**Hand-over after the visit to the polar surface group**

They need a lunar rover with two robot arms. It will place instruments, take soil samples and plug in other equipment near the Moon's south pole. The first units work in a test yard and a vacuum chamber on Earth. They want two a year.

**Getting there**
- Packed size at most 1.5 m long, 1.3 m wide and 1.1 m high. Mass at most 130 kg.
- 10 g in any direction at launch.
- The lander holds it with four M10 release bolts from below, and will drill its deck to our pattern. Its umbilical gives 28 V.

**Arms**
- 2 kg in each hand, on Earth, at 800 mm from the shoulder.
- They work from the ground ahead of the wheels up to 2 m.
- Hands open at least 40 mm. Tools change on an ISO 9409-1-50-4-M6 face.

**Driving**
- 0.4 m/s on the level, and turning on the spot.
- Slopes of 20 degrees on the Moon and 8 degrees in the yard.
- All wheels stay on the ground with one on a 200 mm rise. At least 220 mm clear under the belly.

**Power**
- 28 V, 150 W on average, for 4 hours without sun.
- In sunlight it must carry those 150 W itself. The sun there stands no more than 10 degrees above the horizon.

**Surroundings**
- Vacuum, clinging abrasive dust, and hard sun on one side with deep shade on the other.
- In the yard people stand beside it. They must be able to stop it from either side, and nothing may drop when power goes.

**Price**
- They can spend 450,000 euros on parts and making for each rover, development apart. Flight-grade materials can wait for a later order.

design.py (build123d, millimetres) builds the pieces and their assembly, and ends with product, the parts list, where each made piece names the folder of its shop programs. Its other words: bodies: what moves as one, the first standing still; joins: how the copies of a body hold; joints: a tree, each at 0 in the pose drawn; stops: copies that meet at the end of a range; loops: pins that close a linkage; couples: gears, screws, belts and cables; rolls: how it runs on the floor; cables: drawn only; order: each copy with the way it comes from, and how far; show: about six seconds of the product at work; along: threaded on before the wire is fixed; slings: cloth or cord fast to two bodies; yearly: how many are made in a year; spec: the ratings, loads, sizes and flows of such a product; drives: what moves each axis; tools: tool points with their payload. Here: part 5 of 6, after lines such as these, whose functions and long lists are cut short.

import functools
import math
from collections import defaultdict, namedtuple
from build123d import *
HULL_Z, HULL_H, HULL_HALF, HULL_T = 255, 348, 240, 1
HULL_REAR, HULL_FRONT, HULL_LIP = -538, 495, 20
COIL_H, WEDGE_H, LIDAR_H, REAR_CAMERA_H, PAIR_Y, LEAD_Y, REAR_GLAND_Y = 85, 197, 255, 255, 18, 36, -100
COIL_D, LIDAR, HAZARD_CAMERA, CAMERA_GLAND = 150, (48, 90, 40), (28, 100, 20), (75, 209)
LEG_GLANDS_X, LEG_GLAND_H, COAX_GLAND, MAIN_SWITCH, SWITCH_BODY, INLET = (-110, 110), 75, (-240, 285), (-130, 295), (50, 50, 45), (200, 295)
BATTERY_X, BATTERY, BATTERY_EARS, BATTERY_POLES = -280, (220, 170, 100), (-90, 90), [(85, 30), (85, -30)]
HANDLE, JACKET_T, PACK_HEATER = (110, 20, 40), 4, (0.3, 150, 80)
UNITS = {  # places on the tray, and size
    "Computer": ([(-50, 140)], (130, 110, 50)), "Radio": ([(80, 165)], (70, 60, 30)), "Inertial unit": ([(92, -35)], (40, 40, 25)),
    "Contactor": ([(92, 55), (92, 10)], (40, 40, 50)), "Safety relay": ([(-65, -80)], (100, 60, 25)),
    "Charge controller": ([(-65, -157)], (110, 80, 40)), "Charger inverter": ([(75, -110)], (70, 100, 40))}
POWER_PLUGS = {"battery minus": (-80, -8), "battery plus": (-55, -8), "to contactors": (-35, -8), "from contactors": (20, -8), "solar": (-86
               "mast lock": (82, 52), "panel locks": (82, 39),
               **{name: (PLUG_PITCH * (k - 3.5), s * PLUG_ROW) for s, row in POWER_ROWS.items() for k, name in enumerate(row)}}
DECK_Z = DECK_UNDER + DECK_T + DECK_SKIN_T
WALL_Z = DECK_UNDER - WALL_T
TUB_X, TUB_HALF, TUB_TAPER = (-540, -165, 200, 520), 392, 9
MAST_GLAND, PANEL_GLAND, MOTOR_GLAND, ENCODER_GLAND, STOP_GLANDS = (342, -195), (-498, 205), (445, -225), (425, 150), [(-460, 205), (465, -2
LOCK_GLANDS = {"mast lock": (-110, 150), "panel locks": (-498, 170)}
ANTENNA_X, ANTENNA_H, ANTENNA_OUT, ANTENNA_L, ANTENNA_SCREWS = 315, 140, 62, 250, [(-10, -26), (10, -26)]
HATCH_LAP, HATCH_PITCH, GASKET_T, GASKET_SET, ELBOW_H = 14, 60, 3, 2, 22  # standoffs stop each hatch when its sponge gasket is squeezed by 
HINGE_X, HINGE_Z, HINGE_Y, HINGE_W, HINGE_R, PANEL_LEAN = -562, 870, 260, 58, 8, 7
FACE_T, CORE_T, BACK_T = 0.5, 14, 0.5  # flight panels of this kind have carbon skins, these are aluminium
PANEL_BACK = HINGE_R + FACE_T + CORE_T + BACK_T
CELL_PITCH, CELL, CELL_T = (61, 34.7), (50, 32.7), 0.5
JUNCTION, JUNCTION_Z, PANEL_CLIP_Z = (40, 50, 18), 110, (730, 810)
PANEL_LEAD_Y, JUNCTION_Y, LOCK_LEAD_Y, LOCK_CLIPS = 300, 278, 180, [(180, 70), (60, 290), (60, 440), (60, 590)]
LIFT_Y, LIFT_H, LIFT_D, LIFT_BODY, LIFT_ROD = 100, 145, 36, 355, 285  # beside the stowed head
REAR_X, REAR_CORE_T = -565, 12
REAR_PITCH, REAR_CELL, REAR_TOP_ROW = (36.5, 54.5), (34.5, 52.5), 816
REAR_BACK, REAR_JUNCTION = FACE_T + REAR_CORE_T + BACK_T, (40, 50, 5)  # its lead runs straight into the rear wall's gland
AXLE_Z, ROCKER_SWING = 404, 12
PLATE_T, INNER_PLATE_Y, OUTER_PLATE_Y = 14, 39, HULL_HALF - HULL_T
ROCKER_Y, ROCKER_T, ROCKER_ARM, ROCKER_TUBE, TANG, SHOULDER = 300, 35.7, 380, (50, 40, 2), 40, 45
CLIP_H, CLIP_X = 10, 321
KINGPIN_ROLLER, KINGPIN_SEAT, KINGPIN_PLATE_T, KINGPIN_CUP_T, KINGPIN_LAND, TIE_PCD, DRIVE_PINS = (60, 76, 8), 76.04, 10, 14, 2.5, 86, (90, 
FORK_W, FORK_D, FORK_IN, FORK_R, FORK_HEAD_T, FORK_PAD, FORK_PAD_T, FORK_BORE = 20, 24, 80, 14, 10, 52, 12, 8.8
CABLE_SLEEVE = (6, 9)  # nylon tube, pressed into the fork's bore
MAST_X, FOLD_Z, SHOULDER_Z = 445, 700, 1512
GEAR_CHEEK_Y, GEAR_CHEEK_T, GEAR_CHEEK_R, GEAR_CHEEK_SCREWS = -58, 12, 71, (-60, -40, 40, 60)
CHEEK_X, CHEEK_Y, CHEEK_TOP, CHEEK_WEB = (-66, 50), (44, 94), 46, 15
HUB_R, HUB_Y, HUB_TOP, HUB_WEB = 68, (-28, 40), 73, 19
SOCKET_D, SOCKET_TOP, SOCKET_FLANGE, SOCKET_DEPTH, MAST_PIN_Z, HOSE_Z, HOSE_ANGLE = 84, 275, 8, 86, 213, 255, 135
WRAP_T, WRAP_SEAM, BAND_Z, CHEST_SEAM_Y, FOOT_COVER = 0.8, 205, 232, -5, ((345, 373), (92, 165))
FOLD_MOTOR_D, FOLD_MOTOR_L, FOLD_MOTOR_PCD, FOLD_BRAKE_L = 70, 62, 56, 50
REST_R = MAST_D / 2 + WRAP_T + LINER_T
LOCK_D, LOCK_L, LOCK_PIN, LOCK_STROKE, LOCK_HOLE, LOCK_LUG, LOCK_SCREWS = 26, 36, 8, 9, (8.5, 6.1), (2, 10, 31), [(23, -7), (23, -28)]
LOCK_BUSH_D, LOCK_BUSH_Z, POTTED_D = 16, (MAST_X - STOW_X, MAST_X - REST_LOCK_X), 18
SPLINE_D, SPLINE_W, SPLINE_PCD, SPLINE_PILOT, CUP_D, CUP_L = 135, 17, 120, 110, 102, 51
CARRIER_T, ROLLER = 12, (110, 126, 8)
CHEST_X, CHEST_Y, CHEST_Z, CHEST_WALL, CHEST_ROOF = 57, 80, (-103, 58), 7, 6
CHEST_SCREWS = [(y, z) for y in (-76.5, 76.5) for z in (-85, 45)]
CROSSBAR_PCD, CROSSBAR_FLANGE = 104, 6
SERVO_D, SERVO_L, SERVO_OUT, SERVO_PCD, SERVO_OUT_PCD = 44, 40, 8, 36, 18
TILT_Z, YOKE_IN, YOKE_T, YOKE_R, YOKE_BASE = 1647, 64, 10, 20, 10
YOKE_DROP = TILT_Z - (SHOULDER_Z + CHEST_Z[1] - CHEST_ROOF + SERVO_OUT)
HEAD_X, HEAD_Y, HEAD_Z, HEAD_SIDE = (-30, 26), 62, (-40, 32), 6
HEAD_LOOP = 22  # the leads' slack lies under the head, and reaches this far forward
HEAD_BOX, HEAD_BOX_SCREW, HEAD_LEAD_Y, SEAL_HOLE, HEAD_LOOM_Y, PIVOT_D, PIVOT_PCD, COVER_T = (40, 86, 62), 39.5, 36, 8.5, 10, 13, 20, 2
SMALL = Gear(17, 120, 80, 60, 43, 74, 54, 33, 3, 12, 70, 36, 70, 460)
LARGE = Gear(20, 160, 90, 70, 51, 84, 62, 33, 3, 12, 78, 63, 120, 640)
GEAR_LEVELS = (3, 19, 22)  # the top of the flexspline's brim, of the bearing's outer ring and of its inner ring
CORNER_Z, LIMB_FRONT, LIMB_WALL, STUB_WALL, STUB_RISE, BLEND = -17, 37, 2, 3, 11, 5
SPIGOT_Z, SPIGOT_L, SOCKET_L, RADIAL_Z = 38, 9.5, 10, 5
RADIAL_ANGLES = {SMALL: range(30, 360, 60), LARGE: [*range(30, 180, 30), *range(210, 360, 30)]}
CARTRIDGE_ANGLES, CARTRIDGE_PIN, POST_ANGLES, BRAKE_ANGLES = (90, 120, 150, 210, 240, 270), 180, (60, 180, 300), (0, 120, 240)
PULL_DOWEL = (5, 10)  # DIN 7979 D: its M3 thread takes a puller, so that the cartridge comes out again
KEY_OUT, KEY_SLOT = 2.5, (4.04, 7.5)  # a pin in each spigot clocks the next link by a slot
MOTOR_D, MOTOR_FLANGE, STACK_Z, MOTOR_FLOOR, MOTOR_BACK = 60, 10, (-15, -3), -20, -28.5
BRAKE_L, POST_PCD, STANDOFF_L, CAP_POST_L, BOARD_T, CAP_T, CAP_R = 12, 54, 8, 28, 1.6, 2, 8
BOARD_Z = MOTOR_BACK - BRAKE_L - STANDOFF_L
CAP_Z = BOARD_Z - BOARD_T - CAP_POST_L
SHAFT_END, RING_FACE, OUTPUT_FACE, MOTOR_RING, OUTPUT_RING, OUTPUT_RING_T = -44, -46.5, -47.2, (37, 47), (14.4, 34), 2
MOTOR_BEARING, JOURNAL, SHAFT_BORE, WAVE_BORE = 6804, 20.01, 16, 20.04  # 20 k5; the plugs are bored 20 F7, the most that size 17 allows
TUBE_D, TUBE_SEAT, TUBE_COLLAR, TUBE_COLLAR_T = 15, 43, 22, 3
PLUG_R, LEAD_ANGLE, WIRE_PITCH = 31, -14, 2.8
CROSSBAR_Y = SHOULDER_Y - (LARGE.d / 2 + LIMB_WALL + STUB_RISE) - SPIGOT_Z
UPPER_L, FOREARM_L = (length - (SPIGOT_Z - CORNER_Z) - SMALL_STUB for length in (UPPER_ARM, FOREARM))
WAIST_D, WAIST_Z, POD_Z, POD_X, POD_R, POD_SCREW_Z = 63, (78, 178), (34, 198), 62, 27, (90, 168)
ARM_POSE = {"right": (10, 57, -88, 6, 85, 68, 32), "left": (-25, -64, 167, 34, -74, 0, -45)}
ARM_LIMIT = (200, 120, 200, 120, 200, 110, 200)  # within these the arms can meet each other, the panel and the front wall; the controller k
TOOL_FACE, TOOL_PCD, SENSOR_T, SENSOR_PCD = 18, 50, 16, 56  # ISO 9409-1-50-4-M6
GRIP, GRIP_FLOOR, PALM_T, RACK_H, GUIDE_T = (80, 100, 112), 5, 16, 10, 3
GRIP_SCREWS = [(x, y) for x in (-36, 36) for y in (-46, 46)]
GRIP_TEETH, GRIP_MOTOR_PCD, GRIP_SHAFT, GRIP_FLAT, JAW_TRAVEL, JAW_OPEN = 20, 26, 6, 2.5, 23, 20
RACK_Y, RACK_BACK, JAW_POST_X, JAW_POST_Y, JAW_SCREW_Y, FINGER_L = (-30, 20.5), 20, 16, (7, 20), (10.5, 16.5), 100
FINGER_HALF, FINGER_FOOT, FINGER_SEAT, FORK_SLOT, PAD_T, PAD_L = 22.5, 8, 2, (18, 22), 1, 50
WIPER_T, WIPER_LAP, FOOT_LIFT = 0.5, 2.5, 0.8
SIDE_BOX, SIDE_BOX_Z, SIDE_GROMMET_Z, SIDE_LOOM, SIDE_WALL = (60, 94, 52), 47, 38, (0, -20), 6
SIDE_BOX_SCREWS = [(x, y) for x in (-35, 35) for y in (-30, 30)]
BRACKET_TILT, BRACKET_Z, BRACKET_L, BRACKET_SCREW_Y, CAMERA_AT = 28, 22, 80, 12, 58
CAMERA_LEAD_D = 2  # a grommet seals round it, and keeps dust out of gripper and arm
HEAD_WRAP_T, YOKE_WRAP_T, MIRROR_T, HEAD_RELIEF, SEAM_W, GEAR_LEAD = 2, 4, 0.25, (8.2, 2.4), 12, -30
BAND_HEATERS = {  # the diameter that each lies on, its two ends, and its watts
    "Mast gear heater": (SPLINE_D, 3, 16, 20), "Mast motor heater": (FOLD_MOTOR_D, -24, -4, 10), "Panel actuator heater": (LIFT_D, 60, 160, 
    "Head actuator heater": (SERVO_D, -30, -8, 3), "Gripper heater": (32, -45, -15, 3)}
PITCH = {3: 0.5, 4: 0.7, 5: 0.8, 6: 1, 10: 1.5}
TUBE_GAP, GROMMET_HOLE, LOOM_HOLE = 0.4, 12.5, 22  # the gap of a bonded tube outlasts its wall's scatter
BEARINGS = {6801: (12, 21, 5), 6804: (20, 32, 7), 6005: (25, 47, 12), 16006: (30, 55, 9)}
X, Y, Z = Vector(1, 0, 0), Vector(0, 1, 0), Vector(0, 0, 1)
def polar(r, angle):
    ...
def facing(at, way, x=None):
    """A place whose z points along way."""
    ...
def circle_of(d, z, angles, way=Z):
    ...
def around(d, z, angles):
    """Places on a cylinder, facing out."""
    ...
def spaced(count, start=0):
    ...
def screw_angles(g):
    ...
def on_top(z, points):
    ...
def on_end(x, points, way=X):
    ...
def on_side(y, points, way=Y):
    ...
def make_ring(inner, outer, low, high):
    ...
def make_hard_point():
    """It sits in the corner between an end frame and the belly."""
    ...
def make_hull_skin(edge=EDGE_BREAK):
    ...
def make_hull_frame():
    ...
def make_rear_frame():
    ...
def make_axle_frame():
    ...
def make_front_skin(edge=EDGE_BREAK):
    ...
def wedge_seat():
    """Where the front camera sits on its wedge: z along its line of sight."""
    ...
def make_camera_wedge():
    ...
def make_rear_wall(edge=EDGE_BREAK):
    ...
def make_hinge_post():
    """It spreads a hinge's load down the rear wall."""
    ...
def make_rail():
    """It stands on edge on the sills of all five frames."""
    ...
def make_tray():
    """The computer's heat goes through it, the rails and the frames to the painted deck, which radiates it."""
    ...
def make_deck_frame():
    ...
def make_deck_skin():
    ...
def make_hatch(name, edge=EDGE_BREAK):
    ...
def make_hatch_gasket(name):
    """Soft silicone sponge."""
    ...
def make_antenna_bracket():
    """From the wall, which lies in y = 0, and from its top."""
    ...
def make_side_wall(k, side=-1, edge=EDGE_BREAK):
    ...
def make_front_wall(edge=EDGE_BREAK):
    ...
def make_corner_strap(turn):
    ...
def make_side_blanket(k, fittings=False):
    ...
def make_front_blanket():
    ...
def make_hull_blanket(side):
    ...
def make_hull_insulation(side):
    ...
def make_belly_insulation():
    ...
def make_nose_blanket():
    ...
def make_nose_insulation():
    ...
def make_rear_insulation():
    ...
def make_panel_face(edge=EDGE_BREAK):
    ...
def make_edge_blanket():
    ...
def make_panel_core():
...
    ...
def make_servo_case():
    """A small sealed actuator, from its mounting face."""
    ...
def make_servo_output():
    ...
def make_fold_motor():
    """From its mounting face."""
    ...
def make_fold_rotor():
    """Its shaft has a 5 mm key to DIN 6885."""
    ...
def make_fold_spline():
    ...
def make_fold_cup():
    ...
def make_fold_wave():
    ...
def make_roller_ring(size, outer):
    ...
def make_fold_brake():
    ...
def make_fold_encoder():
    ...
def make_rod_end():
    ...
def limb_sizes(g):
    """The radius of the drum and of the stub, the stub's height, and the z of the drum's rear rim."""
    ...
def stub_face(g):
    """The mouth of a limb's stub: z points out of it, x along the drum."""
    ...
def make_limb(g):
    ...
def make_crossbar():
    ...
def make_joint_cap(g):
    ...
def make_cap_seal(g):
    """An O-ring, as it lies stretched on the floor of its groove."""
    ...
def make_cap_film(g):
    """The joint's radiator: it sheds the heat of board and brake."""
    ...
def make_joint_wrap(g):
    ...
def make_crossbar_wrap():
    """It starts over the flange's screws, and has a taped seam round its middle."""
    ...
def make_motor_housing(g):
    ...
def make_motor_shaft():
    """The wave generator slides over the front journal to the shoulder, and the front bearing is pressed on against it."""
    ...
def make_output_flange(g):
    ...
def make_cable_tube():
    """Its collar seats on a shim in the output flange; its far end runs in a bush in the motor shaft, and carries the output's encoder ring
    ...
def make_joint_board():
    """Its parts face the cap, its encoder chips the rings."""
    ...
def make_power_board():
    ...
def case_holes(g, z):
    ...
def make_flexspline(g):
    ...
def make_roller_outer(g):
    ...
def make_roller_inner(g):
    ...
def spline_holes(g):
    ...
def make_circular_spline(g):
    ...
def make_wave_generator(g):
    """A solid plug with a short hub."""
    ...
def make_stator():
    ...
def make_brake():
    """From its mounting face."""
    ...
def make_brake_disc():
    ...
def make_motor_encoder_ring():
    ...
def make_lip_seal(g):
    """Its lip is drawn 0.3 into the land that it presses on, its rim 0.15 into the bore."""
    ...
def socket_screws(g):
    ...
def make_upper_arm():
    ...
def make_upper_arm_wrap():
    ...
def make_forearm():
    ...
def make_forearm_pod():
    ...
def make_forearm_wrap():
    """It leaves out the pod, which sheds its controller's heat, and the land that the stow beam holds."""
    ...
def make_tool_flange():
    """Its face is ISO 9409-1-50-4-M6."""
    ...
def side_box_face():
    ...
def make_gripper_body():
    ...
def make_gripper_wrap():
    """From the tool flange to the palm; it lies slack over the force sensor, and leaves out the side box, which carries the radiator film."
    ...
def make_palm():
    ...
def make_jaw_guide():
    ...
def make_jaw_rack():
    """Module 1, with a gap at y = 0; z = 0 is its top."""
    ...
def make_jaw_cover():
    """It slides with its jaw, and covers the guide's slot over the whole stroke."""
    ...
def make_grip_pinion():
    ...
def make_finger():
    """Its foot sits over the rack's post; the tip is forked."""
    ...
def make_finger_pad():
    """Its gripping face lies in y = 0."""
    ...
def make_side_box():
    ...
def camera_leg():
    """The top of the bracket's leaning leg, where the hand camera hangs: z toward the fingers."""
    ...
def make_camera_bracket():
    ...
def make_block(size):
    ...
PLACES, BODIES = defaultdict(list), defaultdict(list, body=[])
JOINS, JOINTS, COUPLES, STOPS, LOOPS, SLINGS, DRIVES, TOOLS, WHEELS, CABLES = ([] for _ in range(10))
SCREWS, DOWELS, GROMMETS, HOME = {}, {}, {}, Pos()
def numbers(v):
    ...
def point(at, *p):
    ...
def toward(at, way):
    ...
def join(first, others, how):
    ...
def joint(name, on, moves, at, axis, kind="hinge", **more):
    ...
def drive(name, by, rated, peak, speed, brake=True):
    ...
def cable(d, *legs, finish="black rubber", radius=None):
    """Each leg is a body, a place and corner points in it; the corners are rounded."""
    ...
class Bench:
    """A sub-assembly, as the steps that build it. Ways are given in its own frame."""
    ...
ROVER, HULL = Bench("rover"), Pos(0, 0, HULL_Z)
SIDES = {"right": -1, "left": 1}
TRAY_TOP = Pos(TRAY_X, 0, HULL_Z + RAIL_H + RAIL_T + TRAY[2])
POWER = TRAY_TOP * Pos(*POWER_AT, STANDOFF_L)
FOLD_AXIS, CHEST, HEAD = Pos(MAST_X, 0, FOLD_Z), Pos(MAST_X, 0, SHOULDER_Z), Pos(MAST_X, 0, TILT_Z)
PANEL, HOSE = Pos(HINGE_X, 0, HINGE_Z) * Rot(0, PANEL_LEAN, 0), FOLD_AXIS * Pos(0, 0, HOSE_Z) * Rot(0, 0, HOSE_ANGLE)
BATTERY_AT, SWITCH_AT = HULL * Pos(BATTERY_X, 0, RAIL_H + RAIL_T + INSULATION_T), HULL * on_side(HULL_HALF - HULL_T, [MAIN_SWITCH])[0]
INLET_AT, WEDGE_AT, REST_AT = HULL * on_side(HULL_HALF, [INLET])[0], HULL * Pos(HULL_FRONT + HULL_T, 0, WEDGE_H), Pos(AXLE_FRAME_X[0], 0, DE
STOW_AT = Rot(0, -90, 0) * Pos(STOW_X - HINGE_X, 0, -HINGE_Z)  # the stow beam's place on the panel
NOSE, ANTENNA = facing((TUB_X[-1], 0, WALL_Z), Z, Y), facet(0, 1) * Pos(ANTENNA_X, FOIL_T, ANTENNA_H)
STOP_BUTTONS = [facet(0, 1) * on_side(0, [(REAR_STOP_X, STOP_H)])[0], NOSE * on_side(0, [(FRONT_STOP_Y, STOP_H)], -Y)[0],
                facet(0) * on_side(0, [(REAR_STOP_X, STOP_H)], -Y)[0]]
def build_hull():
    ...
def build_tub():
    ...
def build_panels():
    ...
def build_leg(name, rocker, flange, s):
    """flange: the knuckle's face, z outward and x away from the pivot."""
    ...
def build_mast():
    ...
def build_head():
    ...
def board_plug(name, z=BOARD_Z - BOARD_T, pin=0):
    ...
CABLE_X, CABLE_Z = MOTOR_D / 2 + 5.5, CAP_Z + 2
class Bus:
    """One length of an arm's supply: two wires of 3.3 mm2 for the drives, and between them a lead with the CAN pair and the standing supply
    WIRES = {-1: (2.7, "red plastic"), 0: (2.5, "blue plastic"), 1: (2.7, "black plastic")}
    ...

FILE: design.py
def build_cartridge(name, g, frame, out, fixed, link, capped):
    """One arm joint: motor, gear, output flange, brake, encoder rings and driver board."""
    word, rotor = "Shoulder" if g is LARGE else "Arm", link.replace("link", "rotor")
    bench, shaft, flange = Bench(f"{name} cartridge", frame), Bench(f"{name} shaft", frame), Bench(f"{name} flange", frame * out)
    housing = bench.put(f"{word} motor housing", fixed)
    stator = bench.put("Motor stator", fixed, HOME, Z, 25)
    join(housing, [stator, bench.put("Heater", fixed, HOME, -Z, 12)], "glue")
    spindle = shaft.put("Motor shaft", rotor)
    shaft.bush(TUBE_D, rotor, Pos(0, 0, SHAFT_END), spindle, -Z, 12)
    magnets = shaft.put("Motor rotor", rotor, HOME, -Z, 45)
    join(spindle, magnets, "glue")
    inner, outer = shaft.bearing(MOTOR_BEARING, rotor, fixed, Pos(0, 0, MOTOR_FLOOR - BEARINGS[MOTOR_BEARING][2]), -Z, 30)
    join(outer, housing, "glue")  # retaining compound
    bench.mount(shaft, Z, 50)
    *_, spline, wave = bench.unit([(f"{word} flexspline", fixed, HOME), (f"{word} roller bearing outer ring", fixed, HOME), (f"{word} roller bearing inner ring", link, out),
                                   (f"{word} circular spline", link, out), (f"{word} wave generator", rotor, HOME)], Z, g.length + 20)
    bench.screws("Cap", g.screw, 25, fixed, case_holes(g, GEAR_LEVELS[1]))
    COUPLES.append({"follows": rotor, "drive": name, "ratio": g.ratio + 1, "between": [wave, spline], "unit": True})
    front, race = bench.bearing(MOTOR_BEARING, rotor, link, Pos(0, 0, g.length), Z, 15)  # pressed by its inner ring, with the shaft's rear end on the anvil
    disc = flange.put(f"{word} output flange", link)
    flange.put("Wave spring", link, Pos(0, 0, g.length + BEARINGS[MOTOR_BEARING][2]), -Z, 15)
    join(disc, race, "glue")  # the flange slides over the outer ring, and the compound sets while the wave spring preloads both bearings
    bench.mount(flange, Z, 15)
    bench.screws("Cap", 3, 12, link, [out * at for at in circle_of(g.out_pcd, SPIGOT_Z, screw_angles(g))])
    back = Pos(0, 0, MOTOR_BACK)
    join(spindle, [inner, front], "press")
    join(spindle, [wave, bench.unit([("Brake", fixed, back), ("Brake disc", rotor, back)], -Z, 20)[1]], "glue")  # retaining compound
    bench.screws("Button", 3, 20, fixed, circle_of(POST_PCD, MOTOR_BACK - BRAKE_L, BRAKE_ANGLES, -Z))
    join(bench.put("Motor encoder ring", rotor, HOME, -Z, 10), spindle, "glue")
    bench.each("Standoff M3x8", fixed, circle_of(POST_PCD, MOTOR_BACK - BRAKE_L, POST_ANGLES, -Z), -Z, 10)
    bench.put("Encoder shim", link, Pos(0, 0, TUBE_SEAT), Z, 10)  # peeled to suit the distance from its seat to the standoffs' ends, and the chip's height
    tube = bench.put("Cable tube", link, out, Z, 100)
    join(tube, [disc, bench.put("Output encoder ring", link, out, -Z, 10)], "glue")
    bench.put("Driver board", fixed, facing((0, 0, BOARD_Z), -Z, X), -Z, 10)
    if capped:
        bench.each("Standoff M3x28", fixed, circle_of(POST_PCD, BOARD_Z - BOARD_T, POST_ANGLES, -Z), -Z, 10)
    else:
        bench.screws("Button", 3, 6, fixed, circle_of(POST_PCD, BOARD_Z - BOARD_T, POST_ANGLES, -Z))
    axis = toward(frame, Z)
    joint(rotor, fixed, rotor, frame.position, axis)
    drive(name, [stator, magnets], g.rated, g.peak, 30)
    lead = MOTOR_FLOOR + 2.5
    cable(2.5, (fixed, frame, (*polar(28, LEAD_ANGLE), lead), (*polar(CABLE_X + 1.5, LEAD_ANGLE), lead), (CABLE_X, -5, CABLE_Z), (5, -15, CABLE_Z), board_plug("motor", CABLE_Z), board_plug("motor")), finish="red plastic")
    cable(1.5, (fixed, frame, (31, -2, MOTOR_BACK - 6), (CABLE_X, -2, MOTOR_BACK - 6), (CABLE_X, -2, CABLE_Z + 4), board_plug("brake", CABLE_Z + 4), board_plug("brake")), finish="blue plastic")
    for turn, finish in ((0, "white plastic"), (-2.4, "black plastic")):
        cable(1, (fixed, frame * Rot(0, 0, turn), (*polar(32.3, -18), MOTOR_BACK + 4), (CABLE_X, -11, MOTOR_BACK - 4), (CABLE_X - 1, -10, CABLE_Z + 7), (0, -17, CABLE_Z + 7), board_plug("heater", CABLE_Z + 7), board_plug("heater")), finish=finish)
    return bench, housing, disc


def build_tool(side, link, mouth):
    """mouth: the place of the tool flange."""
    tool, pinion = Bench(f"{side} tool", mouth), f"{side} grip pinion"
    flange = tool.put("Tool flange", link)
    tool.grommet(link, Pos(0, 0, SOCKET_L))
    tool.dowel(6, 12, link, Pos(TOOL_PCD / 2, 0, SOCKET_L + 12), flange)
    tool.put("Force sensor", link, Pos(0, 0, TOOL_FACE), Z, 15)
    tool.screws("Cap", 6, 16, link, circle_of(TOOL_PCD, TOOL_FACE + SENSOR_T / 2, spaced(4, 45)))
    base = Pos(0, 0, TOOL_FACE + SENSOR_T)
    palm, box = base * Pos(0, 0, GRIP[2]), base * side_box_face()
    block = tool.put("Gripper body", link, base, Z, 15)
    tool.grommet(link, box * Pos(*SIDE_LOOM, -SIDE_WALL), LOOM_HOLE, SIDE_WALL)
    tool.screws("Cap", 5, 12, link, [base * at for at in circle_of(SENSOR_PCD, GRIP_FLOOR, spaced(4))])
    hand, turn = Bench(f"{side} hand", mouth * palm), math.degrees(JAW_OPEN / (GRIP_TEETH / 2))
    hand.put("Palm", link)
    motor = hand.heated("Gripper heater", [("Gripper motor", link, HOME), ("Gripper motor shaft", pinion, Rot(0, 0, turn))], -Z, 25)
    hand.screws("Cap", 3, 8, link, circle_of(GRIP_MOTOR_PCD, 2.5, spaced(4, 45)))
    gear = hand.put("Gripper pinion", pinion, Pos(0, 0, PALM_T - RACK_H + 0.4) * Rot(0, 0, turn), Z, 15)
    join(gear, motor[1], "glue")  # retaining compound; the flat drives it
    jaws = {f"{side} jaw {k + 1}": Rot(0, 0, 180 * k) * Pos(0, JAW_OPEN, PALM_T - 0.05) for k in range(2)}
    racks = [hand.put("Jaw rack", jaw, at, Z, 15) for jaw, at in jaws.items()]
    tool.mount(hand, Z, 80)
    guide = tool.put("Jaw guide", link, palm * Pos(0, 0, PALM_T), Z, 15)
    tool.screws("Cap", 3, 25, link, [palm * at for at in on_top(PALM_T + GUIDE_T, GRIP_SCREWS)])
    for jaw, at in jaws.items():
        tool.put("Jaw cover", jaw, palm * at * Pos(0, 0, GUIDE_T + 0.08), Z, 15)
    for (jaw, at), rack in zip(jaws.items(), racks):
        foot = palm * at * Pos(0, 0, GUIDE_T + FOOT_LIFT)
        join(tool.put("Finger", jaw, foot, Z, 15), tool.put("Finger pad", jaw, foot, toward(foot, -Y), 10), "glue")  # silicone adhesive
        tool.screws("Cap", 3, 12, jaw, [foot * screw for screw in on_top(FINGER_FOOT, [(JAW_POST_X, y) for y in JAW_SCREW_Y])])
        joint(jaw, link, jaw, point(mouth * palm * at), toward(mouth * at, Y), "slide", range=[-JAW_OPEN, JAW_TRAVEL - JAW_OPEN])
        COUPLES.append({"follows": jaw, "drive": f"{side} grip", "ratio": math.radians(GRIP_TEETH / 2), "between": [rack, gear]})
        STOPS.extend({"joint": jaw, "at": end, "between": [rack, guide]} for end in (-JAW_OPEN, JAW_TRAVEL - JAW_OPEN))
    lid = Bench(f"{side} side box", mouth * box)
    shell = lid.put("Side box", link)
    lid.put("Sealing grommet", link, on_side(SIDE_BOX[1] / 2, [(0, SIDE_GROMMET_Z)], -Y)[0], -Y, 8)
    join(lid.put("Gripper driver", link, facing((0, 0, SIDE_BOX[2] - 2), -Z, X), -Z, 60), shell, "glue")
    join(lid.put("Side box film", link, Pos(0, 0, SIDE_BOX[2]), Z, 10), shell, "glue")
    tool.mount(lid, X, 20)
    tool.screws("Button", 3, 8, link, [box * at for at in on_top(3, SIDE_BOX_SCREWS)])
    bracket = palm * Pos(GRIP[0] / 2, 0, 0)
    tool.put("Camera bracket", link, bracket, X, 20)
    tool.screws("Button", 3, 8, link, [bracket * at for at in on_end(COVER_T, [(-BRACKET_SCREW_Y, PALM_T / 2), (BRACKET_SCREW_Y, PALM_T / 2)])])
    tool.put("Hand camera", link, bracket * camera_leg() * Pos(0, 0, -COVER_T), toward(camera_leg(), -Z), 12)
    tool.screws("Button", 3, 8, link, [bracket * camera_leg() * Pos(0, y) for y in (-14, 14)])
    ROVER.mount(tool, toward(mouth, Z), 15)
    ROVER.screws("Button", 4, 10, link, [mouth * at for at in socket_screws(SMALL)], 20)
    ROVER.wrap("Gripper wrap", link, mouth, block)
    joint(f"{side} grip", link, pinion, point(mouth * palm), toward(mouth, Z), range=[-turn, turn * (JAW_TRAVEL / JAW_OPEN - 1)])
    drive(f"{side} grip", motor, 1.5, 3, 60)
    TOOLS.append({"on": guide, "at": numbers(point(mouth * palm, 0, 0, PALM_T + GUIDE_T)), "payload_kg": 2})
    driver, out = GRIP[0] / 2 + SIDE_BOX[2] - 18, GRIP[0] / 2 + SIDE_GROMMET_Z
    cable(2.5, (link, mouth * base, (driver, -5, SIDE_BOX_Z - 16), (22, -5, SIDE_BOX_Z - 16), (0, -5, SIDE_BOX_Z - 24), (0, -5, GRIP[2] - 70)), finish="red plastic")
    cable(2, (link, mouth * base, (driver, 5, SIDE_BOX_Z - 25), (8, 5, SIDE_BOX_Z - 25), (6, 4, 3)), finish="white plastic")
    cable(1.5, (link, mouth * base, (driver, 5, SIDE_BOX_Z - 16), (24, 5, SIDE_BOX_Z - 16), (24, 0, GRIP[2] - 38), (16.3, 0, GRIP[2] - 38)), finish="white plastic")
    cable(CAMERA_LEAD_D, (link, mouth * base, (out, 0, SIDE_BOX_Z + 30), (out, 0, SIDE_BOX_Z + 57)), (link, mouth * bracket * camera_leg(), (-10, 0, -44), (-10, 0, -34)))
    return (link, mouth * base, (0, 0, SIDE_BOX_Z - 22), (driver, 0, SIDE_BOX_Z - 22))


def key_pin(bench, g, body, mouth, holder):
    bench.dowel(4, 10, body, mouth * around(g.spigot + 2 * KEY_OUT, RADIAL_Z, [0])[0], holder)

def build_arm(side):
    s, fixed, board, wraps = SIDES[side], "mast", BOARD_Z - BOARD_T, []
    frame = facing((MAST_X, s * CROSSBAR_Y, SHOULDER_Z), s * Y, -X)
    bus = Bus().along("mast", HOSE, (SOCKET_D / 2 - 4, -s * 4, 0), (0, -s * 10, 0)).along("mast", CHEST, (0, s * 10, -40), (0, s * 35, -20), across=X)
    for k, (angle, limit) in enumerate(zip(ARM_POSE[side], ARM_LIMIT)):
        g, name, link, out = LARGE if k < 3 else SMALL, f"{side} axis {k + 1}", f"{side} link {k + 1}", Rot(0, 0, 180 + angle)
        word, (drum, stub, _, _) = "Shoulder" if g is LARGE else "Arm", limb_sizes(g)
        bench = Bench(name, frame)
        limb = bench.put(f"{word} limb" if k else "Crossbar", fixed)
        cartridge, housing, disc = build_cartridge(name, g, frame, out, fixed, link, k > 0)
        bench.mount(cartridge, Z, 125)
        pin = around(2 * (drum + 2 - PULL_DOWEL[1]), -MOTOR_FLANGE / 2, [CARTRIDGE_PIN])[0]
        join(bench.put("Pull dowel 5x10", fixed, pin, toward(pin, Z), 15), housing, "press")
        bench.screws("Button", 4, 8, fixed, around(2 * drum, -MOTOR_FLANGE / 2, CARTRIDGE_ANGLES))
        join(bench.put(f"{word} lip seal", fixed, HOME, Z, 20), limb, "press")
        key_pin(bench, g, link, out * Pos(0, 0, SPIGOT_Z), disc)
        if k:  # the cap goes on once the leads from the joint before are plugged in
            ROVER.mount(bench, toward(frame, -X), 60)
            ROVER.screws("Button", 4, 10, fixed, [frame * stub_face(g) * at for at in around(2 * stub, -RADIAL_Z, RADIAL_ANGLES[g])], 20)
            cap = Bench(f"{name} cap", frame)
            join(cap.put(f"{word} cap", fixed), cap.put(f"{word} cap film", fixed, HOME, -Z, 10), "glue")
            cap.put(f"{word} cap O-ring", fixed, HOME, Z, 10)
            ROVER.mount(cap, toward(frame, -Z), 30)
            ROVER.screws("Button", 3, 8, fixed, [frame * at for at in circle_of(POST_PCD, CAP_Z - CAP_T, POST_ANGLES, -Z)])
            bus.along(fixed, frame, (CABLE_X, 0, CORNER_Z), (CABLE_X, 4, CABLE_Z), (3, 14, CABLE_Z)).plug(fixed, frame, "in", CABLE_Z, board).lay()
        else:
            ROVER.mount(bench, s * Y, 15)
            ROVER.screws("Cap", 5, 12, fixed, [frame * at for at in circle_of(CROSSBAR_PCD, CHEST_Y - CROSSBAR_Y + CROSSBAR_FLANGE, spaced(4, 45))])
            bus.plug(fixed, frame, "in", CABLE_Z - 15, board).lay()
        wraps.append((f"{word} joint wrap" if k else "Crossbar wrap", fixed, frame, limb))
        joint(name, fixed, link, point(frame, 0, 0, SPIGOT_Z), toward(frame, Z), range=[-limit - angle, limit - angle])
        mouth = frame * out * Pos(0, 0, SPIGOT_Z)
        bus = Bus().plug(fixed, frame, "out", board, CABLE_Z).along(fixed, frame * out, (0, 0, CABLE_Z)).along(link, mouth, (0, 0, -10))
        if k in (2, 4):
            piece, length = ("Upper arm", UPPER_L) if k == 2 else ("Forearm", FOREARM_L)
            key_pin(ROVER, SMALL, link, mouth * Pos(0, 0, length), tube := ROVER.put(piece, link, mouth, toward(mouth, Z), 15))
            wraps.append((f"{piece} wrap", link, mouth, tube))
            ROVER.screws("Button", 4, 10, link, [mouth * at for at in socket_screws(g)], 20)
            if k == 4:
                pod, forearm = Bench(f"{side} pod", mouth), link
                shell = pod.put("Forearm pod", link)
                join(pod.put("Arm controller", link, facing((POD_X, 0, sum(POD_SCREW_Z) / 2), -X, Z), -X, 70), shell, "glue")
                bus.along(link, mouth, (0, 0, POD_SCREW_Z[0] + 16), (POD_X - 16, 0, POD_SCREW_Z[0] + 16)).lay()
                bus = Bus().along(link, mouth, (POD_X - 16, 0, POD_SCREW_Z[1] - 16), (0, 0, POD_SCREW_Z[1] - 16))
            mouth = mouth * Pos(0, 0, length)
        fixed, frame = link, mouth * facing((-CORNER_Z, 0, limb_sizes(LARGE if k < 2 else SMALL)[2]), X, -Z)
    ROVER.mount(pod, toward(pod.frame, X), 140)  # after the wrist's caps, which go on past it
    ROVER.screws("Cap", 3, 8, forearm, [pod.frame * at for at in on_end(WAIST_D / 2 + 4, [(0, z) for z in POD_SCREW_Z])], POD_X)
    bus.along(*build_tool(side, fixed, mouth)).lay()
    for wrap in wraps:
        ROVER.wrap(*wrap)


def plug_at(name):
    """The leads of battery and contactors are bolted on top of their terminals."""
    return point(POWER, *POWER_PLUGS[name], BOARD_T + 10 * ("battery" in name or "contactors" in name))


def unit_top(name, x=0, y=0, copy=0):
    places, size = UNITS[name]
    return point(TRAY_TOP, places[copy][0] + x, places[copy][1] + y, size[2])


def arch(d, start, end, level, *between, finish="black rubber"):
    """A lead in the hull that rises from a plug, runs level and drops onto another."""
    cable(d, ("body", HOME, start, (start.X, start.Y, level), *[(x, y, level) for x, y in between], (end.X, end.Y, level), end), finish=finish)


def lead_out(d, start, level, *rest, finish="black rubber"):
    cable(d, ("body", HOME, start, (start.X, start.Y, level), *[p for p in rest if not isinstance(p[0], str)]), *[p for p in rest if isinstance(p[0], str)], finish=finish)


def wire_supply():
    """From the battery and the charge controller, through the main switch and both contactors."""
    def stud(x, z, out=0):
        return tuple(point(SWITCH_AT, x, -z, -SWITCH_BODY[2] - out))

    def through_switch(d, start, level, end, z):
        lead_out(d, start, level, *[(100, 75, level), (-100, 75, level)] * (start.X > 0), stud(-12, z, 70), stud(-12, z), finish="red plastic")
        lead_out(d, end, level - 12, (100, 110, level - 12), (-60, 110, level - 12), stud(12, z, 50), stud(12, z), finish="red plastic")

    plus, minus = (point(BATTERY_AT, *pole, BATTERY[2]) for pole in BATTERY_POLES)
    through_switch(7, plus, 530, plug_at("battery plus"), -12)
    arch(7, minus, plug_at("battery minus"), 490, (-110, -90), (100, -90))
    through_switch(3.5, unit_top("Charge controller", -30, 20), 552, plug_at("solar") + 2.5 * Y, 12)
    arch(3.5, unit_top("Charge controller", -40, 20), plug_at("solar") - 2.5 * Y, 375)
    for d, start, x, finish in ((6, unit_top("Charge controller", 26, 20), -4, "black rubber"), (3, unit_top("Computer", 20, 25), 5, "blue plastic")):
        lead_out(d, start, HULL_Z + INLET[1], tuple(point(INLET_AT, x, 0, -24)), finish=finish)
    arch(7, plug_at("to contactors"), unit_top("Contactor", -10, 8), 420, finish="red plastic")
    arch(7, unit_top("Contactor", 10, 8), unit_top("Contactor", 10, -8, 1), 385, finish="red plastic")
    arch(7, unit_top("Contactor", -10, -8, 1), plug_at("from contactors"), 385, finish="red plastic")
    for k in range(2):
        arch(3, unit_top("Safety relay", 30 + 10 * k, 15), unit_top("Contactor", -12, 24 * k - 12, k), 356 + 5 * k, finish="yellow plastic")
        arch(2.5, unit_top("Contactor", 0, 24 * k - 12, k), plug_at("coils") + (3 * k - 1.5) * X, 366 + 5 * k, finish="yellow plastic")
    arch(3, plug_at("safety"), unit_top("Safety relay", -30, 0), 345)
    for at, gland, x, way in zip(STOP_BUTTONS, STOP_GLANDS, (-15, 0, -30), ([(100, 150), (-420, 150)], [(350, -140), (420, -140)], [(100, -150), (-420, -150)])):
        lead_out(4, unit_top("Safety relay", x, -15), 478, *[(*p, 478) for p in (*way, gland)], (*gland, DECK_Z + 50), ("body", at, (0, 0, -75), (0, 0, -40)), finish="yellow plastic")
    heater = point(BATTERY_AT, BATTERY[0] / 2 + PACK_HEATER[0], -60, BATTERY[2] / 2)
    lead_out(3, plug_at("heater"), 435, (90, -110, 435), (-110, -110, 435), tuple(heater + 35 * X), tuple(heater))


def wire_hull():
    arch(4, plug_at("computer"), unit_top("Computer", -40, -40), 365)
    arch(6, plug_at("signals"), unit_top("Computer", 45, -40), 380, finish="blue plastic")
    arch(3, plug_at("radio"), unit_top("Radio", -15, -15), 395)
    arch(4, plug_at("inverter"), unit_top("Charger inverter", -20, 15), 348)
    arch(3, unit_top("Computer", 50, 30), unit_top("Radio", -20, 15), 360, finish="blue plastic")
    arch(3, unit_top("Computer", 55, -20), unit_top("Inertial unit"), 402, finish="blue plastic")
    arch(3, unit_top("Computer", -20, -40), unit_top("Safety relay", 10, 15), 408, finish="blue plastic")
    x, level = COAX_GLAND[0], HULL_Z + COAX_GLAND[1]
    lead_out(4, unit_top("Radio", 15, 10), 500, (100, 175, 500), (x + 50, 175, 500), (x, 185, level), (x, 300, level), ("body", ANTENNA, (0, ANTENNA_OUT, level - WALL_Z - ANTENNA_H), (0, ANTENNA_OUT, -12)))
    nose = HULL_FRONT + HULL_T
    for d, start, height in ((6, unit_top("Charger inverter", 20, 15), COIL_H), (4, unit_top("Computer", 20, 0), LIDAR_H)):
        lead_out(d, start, HULL_Z + height + 30 * (height == COIL_H), (370, LEAD_Y + 10, HULL_Z + height + 30 * (height == COIL_H)), (440, LEAD_Y, HULL_Z + height), (nose, LEAD_Y, HULL_Z + height))
    y, level, end = CAMERA_GLAND[0], HULL_Z + CAMERA_GLAND[1], point(WEDGE_AT * wedge_seat(), 0, HAZARD_CAMERA[1] / 2, HAZARD_CAMERA[2] / 2)
    lead_out(4, unit_top("Computer", 0, 0), level, (370, y, level), (end.X, y, level), (end.X, end.Y, level))
    level = HULL_Z + REAR_CAMERA_H
    lead_out(4, unit_top("Computer", -20, 0), level, (-100, 135, level), (-440, LEAD_Y, level), (TUB_X[0], LEAD_Y, level))
    lead_out(4, unit_top("Charge controller", -10, 15), level, (-100, REAR_GLAND_Y, level), (REAR_X + REAR_BACK + REAR_JUNCTION[2], REAR_GLAND_Y, level))
    y, lane, entry = PANEL_LEAD_Y, HULL_REAR + CLIP_H, PANEL_BACK + JUNCTION[2] / 2
    lead_out(5, unit_top("Charge controller", -10, -15), 462, (100, 125, 462), (-400, 140, 462), (*PANEL_GLAND, 462), (*PANEL_GLAND, 670), (lane + 8, y, 680), (lane, y, PANEL_CLIP_Z[0] - 25), (lane, y, PANEL_CLIP_Z[1] + 18),
             (lane - 6, y + 38, HINGE_Z - 10), ("panel", PANEL, (entry + 6, y + 25, 35), (entry, y - 8, 65), (entry, y - 8, JUNCTION_Z - JUNCTION[0] / 2)))
    tube = facing(LIFT_FOOT, lift_head() - LIFT_FOOT, Y.cross(lift_head() - LIFT_FOOT))
    lead_out(4, plug_at("lift"), 440, (100, 160, 440), (-430, 160, 440), ("actuator", tube, (0, 60, 40), (0, LIFT_D / 2, 40)))
    for k, (d, start) in enumerate(((3, plug_at("head")), (6, plug_at("left arm")), (6, plug_at("right arm")), (2, unit_top("Computer", 20, -25)))):
        x, y = MAST_GLAND[0] + 3.5 * (-1) ** k, MAST_GLAND[1] + 3.5 * (-1) ** (k // 2)
        lead_out(d, start, 500 + 8 * k, (x, y, 500 + 8 * k), (x, y, DECK_Z + ELBOW_H - 9))
    (x, y), level = MAST_GLAND, DECK_Z + ELBOW_H  # the hose's loop on the deck pays out when the mast bows
    cable(18, ("body", HOME, (x - 10, y, level), (x - 150, y, level), (x - 150, -75, level), (x, -70, level), (329, -10, 743), (325, 55, 850)), ("mast", HOSE, (150, 0, 0), (SOCKET_D / 2 - 8, 0, 0)), radius=60)
    motor, reader = GEAR_CHEEK_Y - GEAR_CHEEK_T - FOLD_MOTOR_L - FOLD_BRAKE_L, CHEEK_Y[0] + CHEEK_WEB + 12
    lead_out(5, plug_at("fold"), 480, (400, -180, 480), (*MOTOR_GLAND, 480), (*MOTOR_GLAND, FOLD_Z), (MOTOR_GLAND[0], motor, FOLD_Z))
    lead_out(3, plug_at("encoder"), 535, (370, 130, 535), (*ENCODER_GLAND, 535), (*ENCODER_GLAND, FOLD_Z - 10), (ENCODER_GLAND[0], reader, FOLD_Z - 10))
    y, level, plugs = HEAD_LEAD_Y, YOKE_BASE - YOKE_DROP + 11, CHEST_Z[1] - CHEST_ROOF - SERVO_L  # the pan actuator's two plugs are on its back

    def into_head(x):  # both seals grip the lead, and the loop between them pays out when the head tilts
        return (("yoke", HEAD, (x, 0, level - x), (HEAD_LOOP - x, 0, level - x)),
                ("head", HEAD, (HEAD_LOOP - x, y, level + x), (x, y, level + x), (x, y, 20), (x, HEAD_LOOM_Y, 20), (x, HEAD_LOOM_Y, x - 4), (HEAD_X[0] - 17, HEAD_LOOM_Y, x - 4)))

    cable(3, ("mast", HOSE, (SOCKET_D / 2 - 4, 0, 4), (0, 0, 4)), ("mast", CHEST, (-1.1, 0, -40), (-10, 0, -15), (-10, 0, plugs)))
    cable(3, ("mast", CHEST, (-1.1, 19, plugs), (-1.1, 19, 0), (-1.1, 0, 0), (-1.1, 0, 30)), *into_head(-1.1))
    cable(2, ("mast", HOSE, (SOCKET_D / 2 - 4, 0, -4), (-5, 0, -4)), ("mast", CHEST, (1.6, 0, -40)), *into_head(1.6), finish="blue plastic")
    cable(3, ("head", HEAD, (HEAD_X[0] - 17, 14, 4), (0, 16, 4), (12, LEAD_Y, 0), (HEAD_X[1] + COVER_T, LEAD_Y, 0)))
    cable(3, ("head", HEAD, (HEAD_X[0] - 17, 6, 3), (-10, 6, 3), (-10, HEAD_SIDE - HEAD_Y + SERVO_L, 3)))


def wire_heaters():
    """A twin lead joins each band heater to the standing supply, at the plug of its drive."""
    tube, gear = facing(LIFT_FOOT, lift_head() - LIFT_FOOT, Y), FOLD_AXIS * facing((0, GEAR_CHEEK_Y, 0), Y, -X) * Rot(0, 0, GEAR_LEAD)
    for name, body, at, plug in (("Panel actuator heater", "actuator", tube, 45), ("Mast motor heater", "body", gear * Pos(0, 0, -GEAR_CHEEK_T) * Rot(0, 0, -60), 4 - FOLD_MOTOR_L),
                                 ("Head actuator heater", "mast", CHEST * Pos(0, 0, CHEST_Z[1] - CHEST_ROOF), 3 - SERVO_L), ("Head actuator heater", "head", HEAD * facing((0, HEAD_SIDE - HEAD_Y, 0), -Y, -Z), 3 - SERVO_L)):
        d, low, _, _ = BAND_HEATERS[name]
        cable(1.5, (body, at, (d / 2 + 0.3, 0, low + 8), (d / 2 + 7, 0, low + 8), (d / 2 + 7, 0, plug), (d / 2, 0, plug)), finish="white plastic")
    plug, out = 4 - GEAR_CHEEK_T - FOLD_MOTOR_L, GEAR_CHEEK_R + 16
    cable(1.5, ("body", gear, (SPLINE_D / 2 + 0.3, 0, 8), (out, 0, 8), (out, 0, -GEAR_CHEEK_T - 8), (FOLD_MOTOR_D / 2 + 12, 0, plug), (FOLD_MOTOR_D / 2, 0, plug)), finish="white plastic")


def wire_locks():
    gland, lock = LOCK_GLANDS["mast lock"], REST_AT * rest_lock()
    lead_out(3, plug_at("mast lock"), 488, (100, gland[1] - 10, 488), (*gland, 488), (*gland, lock.position.Z), ("body", lock, (0, 0, -LOCK_L - 20), (0, 0, -LOCK_L)))
    gland, y, lane, run = LOCK_GLANDS["panel locks"], LOCK_LEAD_Y, HULL_REAR + CLIP_H, PANEL_BACK + CLIP_H
    right, left, middle = (PANEL * STOW_AT * at * Pos(0, 0, -LOCK_L) for at in beam_locks())
    (_, first), (inner, second), *_, (_, last) = LOCK_CLIPS
    lead_out(4, plug_at("panel locks"), 525, (100, 185, 525), (-160, 150, 525), (-400, gland[1], 525), (*gland, 525), (*gland, 665), (lane, y, 690), (lane, y, PANEL_CLIP_Z[1] + 18), (lane - 6, y - 30, HINGE_Z - 10),
             ("panel", PANEL, (run + 6, y - 22, 25), (run, y, first - 22), (run, y, first + 110), (run, inner, second - 30), (run, inner, last + 25)), ("panel", middle, (-25, 20, -25), (0, 0, -25), (0, 0, 0)))
    cable(2.5, ("panel", middle, (0, 7, 0), (0, 7, -14), (20, 50, -14)), ("panel", left, (-16, -20, -20), (0, -5, -20), (0, -5, 0)))
    cable(2.5, ("panel", left, (0, 5, 0), (0, 5, -8), (12, 5, -22)), ("panel", right, (-12, 5, -22), (0, 5, -8), (0, 5, 0)))


build_hull()
build_tub()
for side, s in SIDES.items():
    for end, e in (("front", 1), ("rear", -1)):
        build_leg(f"{side} {end}", f"{side} rocker", facing((e * ROCKER_ARM, s * ROCKER_Y, AXLE_Z), s * Y, e * X), s)
build_panels()
build_mast()
build_head()
for side in SIDES:
    build_arm(side)
ROVER.put("Chest cover", "mast", CHEST * Pos(CHEST_X, 0, 0), X, 20)
ROVER.screws("Button", 3, 8, "mast", [CHEST * at for at in on_end(CHEST_X + COVER_T, CHEST_SCREWS)])
ROVER.wrap("Chest wrap", "mast", CHEST, "Chest-1")
wire_supply()
wire_hull()
wire_heaters()
wire_locks()


def copies(name, piece):
    return [at * piece for at in PLACES[name]]


# ---------------------------------------------------------------- materials and bought pieces
AL, HARD, SHEET = "aluminium 6061-T6", "aluminium 7075-T6", "aluminium 5052-H32"
TITANIUM, STAINLESS, ALLOY = "titanium grade 2", "stainless steel 303", "alloy steel 42CrMo4"
SILVER = "chrome"
GOLD = "brass"
AMBER, ORANGE, FOIL = "#c8691a paint", "#e08a38 paint", "#a8560f plastic"
BARE, STEEL, BLACK, GREY, DARK = "aluminium", "stainless steel", "blackened steel", "#8c8884 paint", "#3c383e paint"


def made(material, finish, *names, **more):
    return {name: {"folder": name.lower().replace(" ", "_"), "material": material, "finish": finish, **more} for name in names}


def thread(places, d, depth, male=False, pitch=None):
    return [{"male": male, "d": d, "pitch": pitch or PITCH[d], "from": numbers(at.position), "to": numbers(point(at, 0, 0, -depth))} for at in places]


def part(sold_as, grams, finish=STEEL, material="stainless steel 304", threads=(), **more):
    return {"bought": sold_as, "grams": grams, "finish": finish, "material": material, **({"threads": threads} if threads else {}), **more}


def gear_parts(word, g):
    name = f"strain wave gear size {g.size}, {g.ratio}:1, hat type with crossed roller bearing, solid plug bored 20 mm"
    shares = {"flexspline": 0.12, "circular spline": 0.19, "wave generator": 0.12, "roller bearing outer ring": 0.32, "roller bearing inner ring": 0.25}
    return {f"{word} {piece}": part(name, round(share * g.grams), threads=thread(spline_holes(g), g.screw, g.length - GEAR_LEVELS[2] - 2) * (piece == "circular spline")) for piece, share in shares.items()}


def electronics(sold_as, grams, threads=()):
    return part(sold_as, grams, "black paint", AL, threads)


def arms(right, left):
    return {f"{side} axis {k + 1}": angle for side, angles in (("right", right), ("left", left)) for k, angle in enumerate(angles)}


def steering(toe):
    return {f"{side} {end} steering": -s * e * toe for side, s in SIDES.items() for end, e in (("front", 1), ("rear", -1))}


WHEEL_DRIVE = "sealed servo actuator 28 V 50 W, hollow strain wave gear size 14, 100:1, with brake, output encoder, CAN driver, heater and PTFE seal"
HEAD_DRIVE = "sealed servo actuator 28 V 8 W, hollow strain wave gear size 8, 100:1, 2.4 N m, with encoder and CAN driver"
MAST_MOTOR = "brushless planetary gear motor 28 V 70 W, 3.6 N m, 8 N m peak, 160 rpm, with brake of 7 N m at its shaft, encoder and CAN driver"
MAST_GEAR, MAST_ROLLER = "strain wave gear size 40, 160:1, cup type, component set", "sealed crossed roller bearing 110 x 126 x 8"
ARM_MOTOR = "frameless brushless motor 60 x 12, 28 poles, 28 V 2 A, 0.56 N m"
GRIP_MOTOR = "planetary gear motor 32 mm, 28 V 10 W, 1.5 N m, with encoder and brake"
LIFT = "linear actuator 28 V 20 W, 750 N, 2500 N static, self-locking lead screw, with potentiometer and CAN driver"
LAYERS, CELL_BACKING = "multilayer insulation blanket, made to size", "each on a polyimide insulator, with expansion loops in the tabs"
QUILT = "sewn multilayer insulation blanket with a metallised, scrim-backed cover, made to size"
STEERING_ROLLER = "sealed crossed roller bearing 60 x 76 x 8, static moment 290 N m"
PIN_PULLER = "resettable shape-memory pin puller actuator 28 V 0.7 A, pin 8 mm, stroke 9 mm, 220 N, 6 kN in shear, latched at both ends"
BRAKE, CELLS = "spring-applied brake 24 V 2 W, 1 N m", "#14161c plastic"

if __name__ == "__main__":
    assembly = Compound(children=[
        *copies("Hull skin", make_hull_skin()),  # Hull skin
        *copies("Hull frame", make_hull_frame()),  # Hull frame
        *copies("Rear frame", make_rear_frame()),  # Rear frame
        *copies("Axle frame", make_axle_frame()),  # Axle frame
        *copies("Front skin", make_front_skin()),  # Front skin
        *copies("Camera wedge", make_camera_wedge()),  # Camera wedge
        *copies("Hard point", make_hard_point()),  # Hard point
        *copies("Rear wall", make_rear_wall()),  # Rear wall
        *copies("Hinge post", make_hinge_post()),  # Hinge post
        *copies("Rail", make_rail()),  # Rail
        *copies("Tray", make_tray()),  # Tray
        *copies("Power board", make_power_board()),  # Power board
        *copies("Deck frame", make_deck_frame()),  # Deck frame
        *copies("Deck skin", make_deck_skin()),  # Deck skin
        *copies("Battery hatch", make_hatch("Battery hatch")),  # Battery hatch
        *copies("Battery hatch gasket", make_hatch_gasket("Battery hatch")),  # Battery hatch gasket
        *copies("Right tray hatch", make_hatch("Right tray hatch")),  # Right tray hatch
        *copies("Right tray hatch gasket", make_hatch_gasket("Right tray hatch")),  # Right tray hatch gasket
        *copies("Left tray hatch", make_hatch("Left tray hatch")),  # Left tray hatch
        *copies("Left tray hatch gasket", make_hatch_gasket("Left tray hatch")),  # Left tray hatch gasket
        *copies("Rear side wall right", make_side_wall(0)),  # Rear side wall right
        *copies("Rear side wall left", make_side_wall(0, 1)),  # Rear side wall left
        *copies("Middle wall", make_side_wall(1)),  # Middle wall
        *copies("Front side wall right", make_side_wall(2)),  # Front side wall right
        *copies("Front side wall left", make_side_wall(2, 1)),  # Front side wall left
        *copies("Front wall", make_front_wall()),  # Front wall
        *copies("Corner strap", make_corner_strap(90 - TUB_TAPER)),  # Corner strap
        *copies("Seam strap", make_corner_strap(TUB_TAPER)),  # Seam strap
        *copies("Antenna bracket", make_antenna_bracket()),  # Antenna bracket
        *copies("Rear side blanket right", make_side_blanket(0)),  # Rear side blanket right
        *copies("Rear side blanket left", make_side_blanket(0, True)),  # Rear side blanket left
        *copies("Middle blanket", make_side_blanket(1)),  # Middle blanket
        *copies("Front side blanket", make_side_blanket(2)),  # Front side blanket
        *copies("Front blanket", make_front_blanket()),  # Front blanket
        *copies("Hull blanket right", make_hull_blanket(-1)),  # Hull blanket right
        *copies("Hull blanket left", make_hull_blanket(1)),  # Hull blanket left
        *copies("Nose blanket", make_nose_blanket()),  # Nose blanket
        *copies("Panel face", make_panel_face()),  # Panel face
        *copies("Edge blanket", make_edge_blanket()),  # Edge blanket
        *copies("Panel back", make_panel_back()),  # Panel back
        *copies("Hinge insert", make_hinge_insert()),  # Hinge insert
        *copies("Clevis insert", make_clevis_insert()),  # Clevis insert
        *copies("Fixed leaf", make_fixed_leaf()),  # Fixed leaf
        *copies("Panel leaf", make_panel_leaf()),  # Panel leaf
        *copies("Hinge sleeve", make_hinge_sleeve()),  # Hinge sleeve
        *copies("Hinge pin", make_hinge_pin()),  # Hinge pin
        *copies("Hinge beam", make_hinge_beam()),  # Hinge beam
        *copies("Clevis", make_clevis()),  # Clevis
        *copies("Panel lug", make_panel_lug()),  # Panel lug
        *copies("Stow beam", make_stow_beam()),  # Stow beam
        *copies("Rear panel face", make_rear_face()),  # Rear panel face
        *copies("Rear panel back", make_rear_back()),  # Rear panel back
        *copies("Rear panel post", make_rear_post()),  # Rear panel post
        *copies("Inner bearing plate", make_bearing_plate(INNER_PLATE_Y)),  # Inner bearing plate
        *copies("Outer bearing plate", make_bearing_plate(OUTER_PLATE_Y)),  # Outer bearing plate
        *copies("Stop post", make_stop_post()),  # Stop post
        *copies("Rocker shaft", make_rocker_shaft()),  # Rocker shaft
        *copies("Differential wheel", make_differential_wheel()),  # Differential wheel
        *copies("Differential pinion", make_differential_pinion()),  # Differential pinion
        *copies("Pinion pin", make_pinion_pin()),  # Pinion pin
        *copies("Pinion spacer", make_pinion_spacer()),  # Pinion spacer
        *copies("Rocker hub", make_rocker_hub()),  # Rocker hub
        *copies("Rocker knuckle", make_rocker_knuckle()),  # Rocker knuckle
        *copies("Rocker tube", make_rocker_tube()),  # Rocker tube
        *copies("Leg flange", make_leg_flange()),  # Leg flange
        *copies("Leg tube", make_leg_tube()),  # Leg tube
        *copies("Steering housing", make_steering_housing()),  # Steering housing
        *copies("Kingpin plate", make_kingpin_plate()),  # Kingpin plate
        *copies("Kingpin cup", make_kingpin_cup()),  # Kingpin cup
        *copies("Kingpin", make_kingpin()),  # Kingpin
        *copies("Fork", make_fork()),  # Fork
        *copies("Wheel rim", make_wheel_rim()),  # Wheel rim
        *copies("Wheel disc", make_wheel_disc()),  # Wheel disc
        *copies("Cleat", make_cleat()),  # Cleat
        *copies("Mast base", make_mast_base()),  # Mast base
        *copies("Gear cheek", make_gear_cheek()),  # Gear cheek
        *copies("Bearing carrier", make_bearing_carrier()),  # Bearing carrier
        *copies("Clamp ring", make_clamp_ring()),  # Clamp ring
        *copies("Bearing cheek", make_bearing_cheek()),  # Bearing cheek
        *copies("Mast hub", make_mast_hub()),  # Mast hub
        *copies("Trunnion", make_trunnion()),  # Trunnion
        *copies("Mast socket", make_mast_socket()),  # Mast socket
        *copies("Mast tube", make_mast_tube()),  # Mast tube
        *copies("Mast collar", make_mast_collar()),  # Mast collar
        *copies("Stay", make_stay()),  # Stay
        *copies("Stay foot", make_stay_foot()),  # Stay foot
        *copies("Mast rest", make_mast_rest()),  # Mast rest
        *copies("Lock bush", make_lock_bush()),  # Lock bush
        *copies("Chest", make_chest()),  # Chest
        *copies("Chest cover", make_chest_cover()),  # Chest cover
        *copies("Yoke", make_yoke()),  # Yoke
        *copies("Head", make_head()),  # Head
        *copies("Head face", make_head_face()),  # Head face
        *copies("Head pivot", make_head_pivot()),  # Head pivot
        *copies("Head box", make_head_box()),  # Head box
        *copies("Head radiator", make_head_radiator()),  # Head radiator
        *copies("Crossbar", make_crossbar()),  # Crossbar
        *copies("Shoulder limb", make_limb(LARGE)),  # Shoulder limb
        *copies("Shoulder cap", make_joint_cap(LARGE)),  # Shoulder cap
        *copies("Shoulder motor housing", make_motor_housing(LARGE)),  # Shoulder motor housing
        *copies("Shoulder output flange", make_output_flange(LARGE)),  # Shoulder output flange
        *copies("Arm limb", make_limb(SMALL)),  # Arm limb
        *copies("Arm cap", make_joint_cap(SMALL)),  # Arm cap
        *copies("Arm motor housing", make_motor_housing(SMALL)),  # Arm motor housing
        *copies("Arm output flange", make_output_flange(SMALL)),  # Arm output flange
        *copies("Motor shaft", make_motor_shaft()),  # Motor shaft
        *copies("Cable tube", make_cable_tube()),  # Cable tube
        *copies("Driver board", make_joint_board()),  # Driver board
        *copies("Upper arm", make_upper_arm()),  # Upper arm
        *copies("Forearm", make_forearm()),  # Forearm

        *copies("Forearm pod", make_forearm_pod()),  # Forearm pod
        *copies("Tool flange", make_tool_flange()),  # Tool flange
        *copies("Gripper body", make_gripper_body()),  # Gripper body
        *copies("Palm", make_palm()),  # Palm
        *copies("Jaw guide", make_jaw_guide()),  # Jaw guide
        *copies("Jaw rack", make_jaw_rack()),  # Jaw rack
        *copies("Jaw cover", make_jaw_cover()),  # Jaw cover
        *copies("Gripper pinion", make_grip_pinion()),  # Gripper pinion
        *copies("Finger", make_finger()),  # Finger
        *copies("Finger pad", make_finger_pad()),  # Finger pad
        *copies("Side box", make_side_box()),  # Side box
        *copies("Camera bracket", make_camera_bracket()),  # Camera bracket
        *copies("Hull insulation right", make_hull_insulation(-1)),  # Hull insulation right
        *copies("Hull insulation left", make_hull_insulation(1)),  # Hull insulation left
        *copies("Belly insulation", make_belly_insulation()),  # Belly insulation
        *copies("Nose insulation", make_nose_insulation()),  # Nose insulation
        *copies("Rear insulation", make_rear_insulation()),  # Rear insulation
        *copies("Gear wrap", make_gear_wrap()),  # Gear wrap
        *copies("Socket wrap", make_ring(SOCKET_D + 0.04, SOCKET_D + 2 * WRAP_T, HUB_TOP + 2 * SOCKET_FLANGE, BAND_Z - 4)),  # Socket wrap
        *copies("Mast wrap", make_mast_wrap()),  # Mast wrap
        *copies("Mast band", make_mast_band()),  # Mast band
        *copies("Chest wrap", make_chest_wrap()),  # Chest wrap
        *copies("Head wrap", make_head_wrap()),  # Head wrap
        *copies("Yoke wrap", make_yoke_wrap()),  # Yoke wrap
        *copies("Crossbar wrap", make_crossbar_wrap()),  # Crossbar wrap
        *copies("Shoulder joint wrap", make_joint_wrap(LARGE)),  # Shoulder joint wrap
        *copies("Arm joint wrap", make_joint_wrap(SMALL)),  # Arm joint wrap
        *copies("Upper arm wrap", make_upper_arm_wrap()),  # Upper arm wrap
        *copies("Forearm wrap", make_forearm_wrap()),  # Forearm wrap
        *copies("Gripper wrap", make_gripper_wrap()),  # Gripper wrap
        *copies("Head film", make_head_film()),  # Head film
        *copies("Head box film", make_head_box_film()),  # Head box film
        *copies("Shoulder cap film", make_cap_film(LARGE)),  # Shoulder cap film
        *copies("Arm cap film", make_cap_film(SMALL)),  # Arm cap film
        *copies("Side box film", make_block((SIDE_BOX[0] - 2, SIDE_BOX[1] - 2, MIRROR_T))),  # Side box film
        *copies("Foot cover", make_foot_cover()),  # Foot cover
        *copies("Rest pad", make_rest_pad()),  # Rest pad
        *copies("Forearm saddle liner", make_saddle_liner(saddles()[0][1])),  # Forearm saddle liner
        *copies("Mast saddle liner", make_saddle_liner(REST_R)),  # Mast saddle liner
        *copies("Pin puller case", make_lock_case()),  # Pin puller case
        *copies("Pin puller pin", make_lock_pin()),  # Pin puller pin
        *copies("Potted insert M4", make_ring(4, POTTED_D, -CORE_T, 0)),  # Potted insert M4
        *copies("Actuator boot", make_lift_boot()),  # Actuator boot
        *copies("Panel core", make_panel_core()),  # Panel core
        *copies("Rear panel core", make_rear_layer(REAR_CORE_T, 16.3)),  # Rear panel core
        *copies("Cell string of 3", make_cell_string(3, CELL, CELL_PITCH[1])),  # Cell string of 3
        *copies("Cell string of 7", make_cell_string(7, CELL, CELL_PITCH[1])),  # Cell string of 7
        *copies("Cell string of 24", make_cell_string(24, CELL, CELL_PITCH[1])),  # Cell string of 24
        *copies("Rear cell string of 5", make_cell_string(5, REAR_CELL[::-1], REAR_PITCH[0])),  # Rear cell string of 5
        *copies("Rear cell string of 8", make_cell_string(8, REAR_CELL[::-1], REAR_PITCH[0])),  # Rear cell string of 8
        *copies("Panel actuator case", make_lift_case()),  # Panel actuator case
        *copies("Panel actuator rod", make_lift_rod()),  # Panel actuator rod
        *copies("Drive actuator case", make_drive_case()),  # Drive actuator case
        *copies("Drive actuator output", make_drive_output()),  # Drive actuator output
        *copies("Steering bearing inner ring", make_roller_ring(KINGPIN_ROLLER, False)),  # Steering bearing inner ring
        *copies("Steering bearing outer ring", make_roller_ring(KINGPIN_ROLLER, True)),  # Steering bearing outer ring
        *copies("Head actuator case", make_servo_case()),  # Head actuator case
        *copies("Head actuator output", make_servo_output()),  # Head actuator output
        *copies("Mast motor stator", make_fold_motor()),  # Mast motor stator
        *copies("Mast motor rotor", make_fold_rotor()),  # Mast motor rotor
        *copies("Mast motor brake", make_fold_brake()),  # Mast motor brake
        *copies("Mast encoder", make_fold_encoder()),  # Mast encoder
        *copies("Mast encoder ring", make_ring(20.04, 32, 1, 11)),  # Mast encoder ring
        *copies("Rod end", make_rod_end()),  # Rod end
        *copies("Mast circular spline", make_fold_spline()),  # Mast circular spline
        *copies("Mast flexspline", make_fold_cup()),  # Mast flexspline
        *copies("Mast wave generator", make_fold_wave()),  # Mast wave generator
        *copies("Mast roller bearing inner ring", make_roller_ring(ROLLER, False)),  # Mast roller bearing inner ring
        *copies("Mast roller bearing outer ring", make_roller_ring(ROLLER, True)),  # Mast roller bearing outer ring
        *copies("Shoulder flexspline", make_flexspline(LARGE)),  # Shoulder flexspline
        *copies("Shoulder circular spline", make_circular_spline(LARGE)),  # Shoulder circular spline
        *copies("Shoulder wave generator", make_wave_generator(LARGE)),  # Shoulder wave generator
        *copies("Shoulder roller bearing outer ring", make_roller_outer(LARGE)),  # Shoulder roller bearing outer ring
        *copies("Shoulder roller bearing inner ring", make_roller_inner(LARGE)),  # Shoulder roller bearing inner ring
        *copies("Arm flexspline", make_flexspline(SMALL)),  # Arm flexspline
        *copies("Arm circular spline", make_circular_spline(SMALL)),  # Arm circular spline
        *copies("Arm wave generator", make_wave_generator(SMALL)),  # Arm wave generator
        *copies("Arm roller bearing outer ring", make_roller_outer(SMALL)),  # Arm roller bearing outer ring
        *copies("Arm roller bearing inner ring", make_roller_inner(SMALL)),  # Arm roller bearing inner ring
        *copies("Shoulder lip seal", make_lip_seal(LARGE)),  # Shoulder lip seal
        *copies("Arm lip seal", make_lip_seal(SMALL)),  # Arm lip seal
        *copies("Shoulder cap O-ring", make_cap_seal(LARGE)),  # Shoulder cap O-ring
        *copies("Arm cap O-ring", make_cap_seal(SMALL)),  # Arm cap O-ring
        *copies("Lead seal", make_lead_seal()),  # Lead seal
        *copies("Cable sleeve", make_ring(*CABLE_SLEEVE, -FORK_HEAD_T - FORK_D, 18)),  # Cable sleeve
        *copies("Motor stator", make_stator()),  # Motor stator
        *copies("Motor rotor", make_ring(30, 39, *STACK_Z)),  # Motor rotor
        *copies("Brake", make_brake()),  # Brake
        *copies("Brake disc", make_brake_disc()),  # Brake disc
        *copies("Motor encoder ring", make_motor_encoder_ring()),  # Motor encoder ring
        *copies("Output encoder ring", make_ring(*OUTPUT_RING, OUTPUT_FACE, OUTPUT_FACE + OUTPUT_RING_T)),  # Output encoder ring
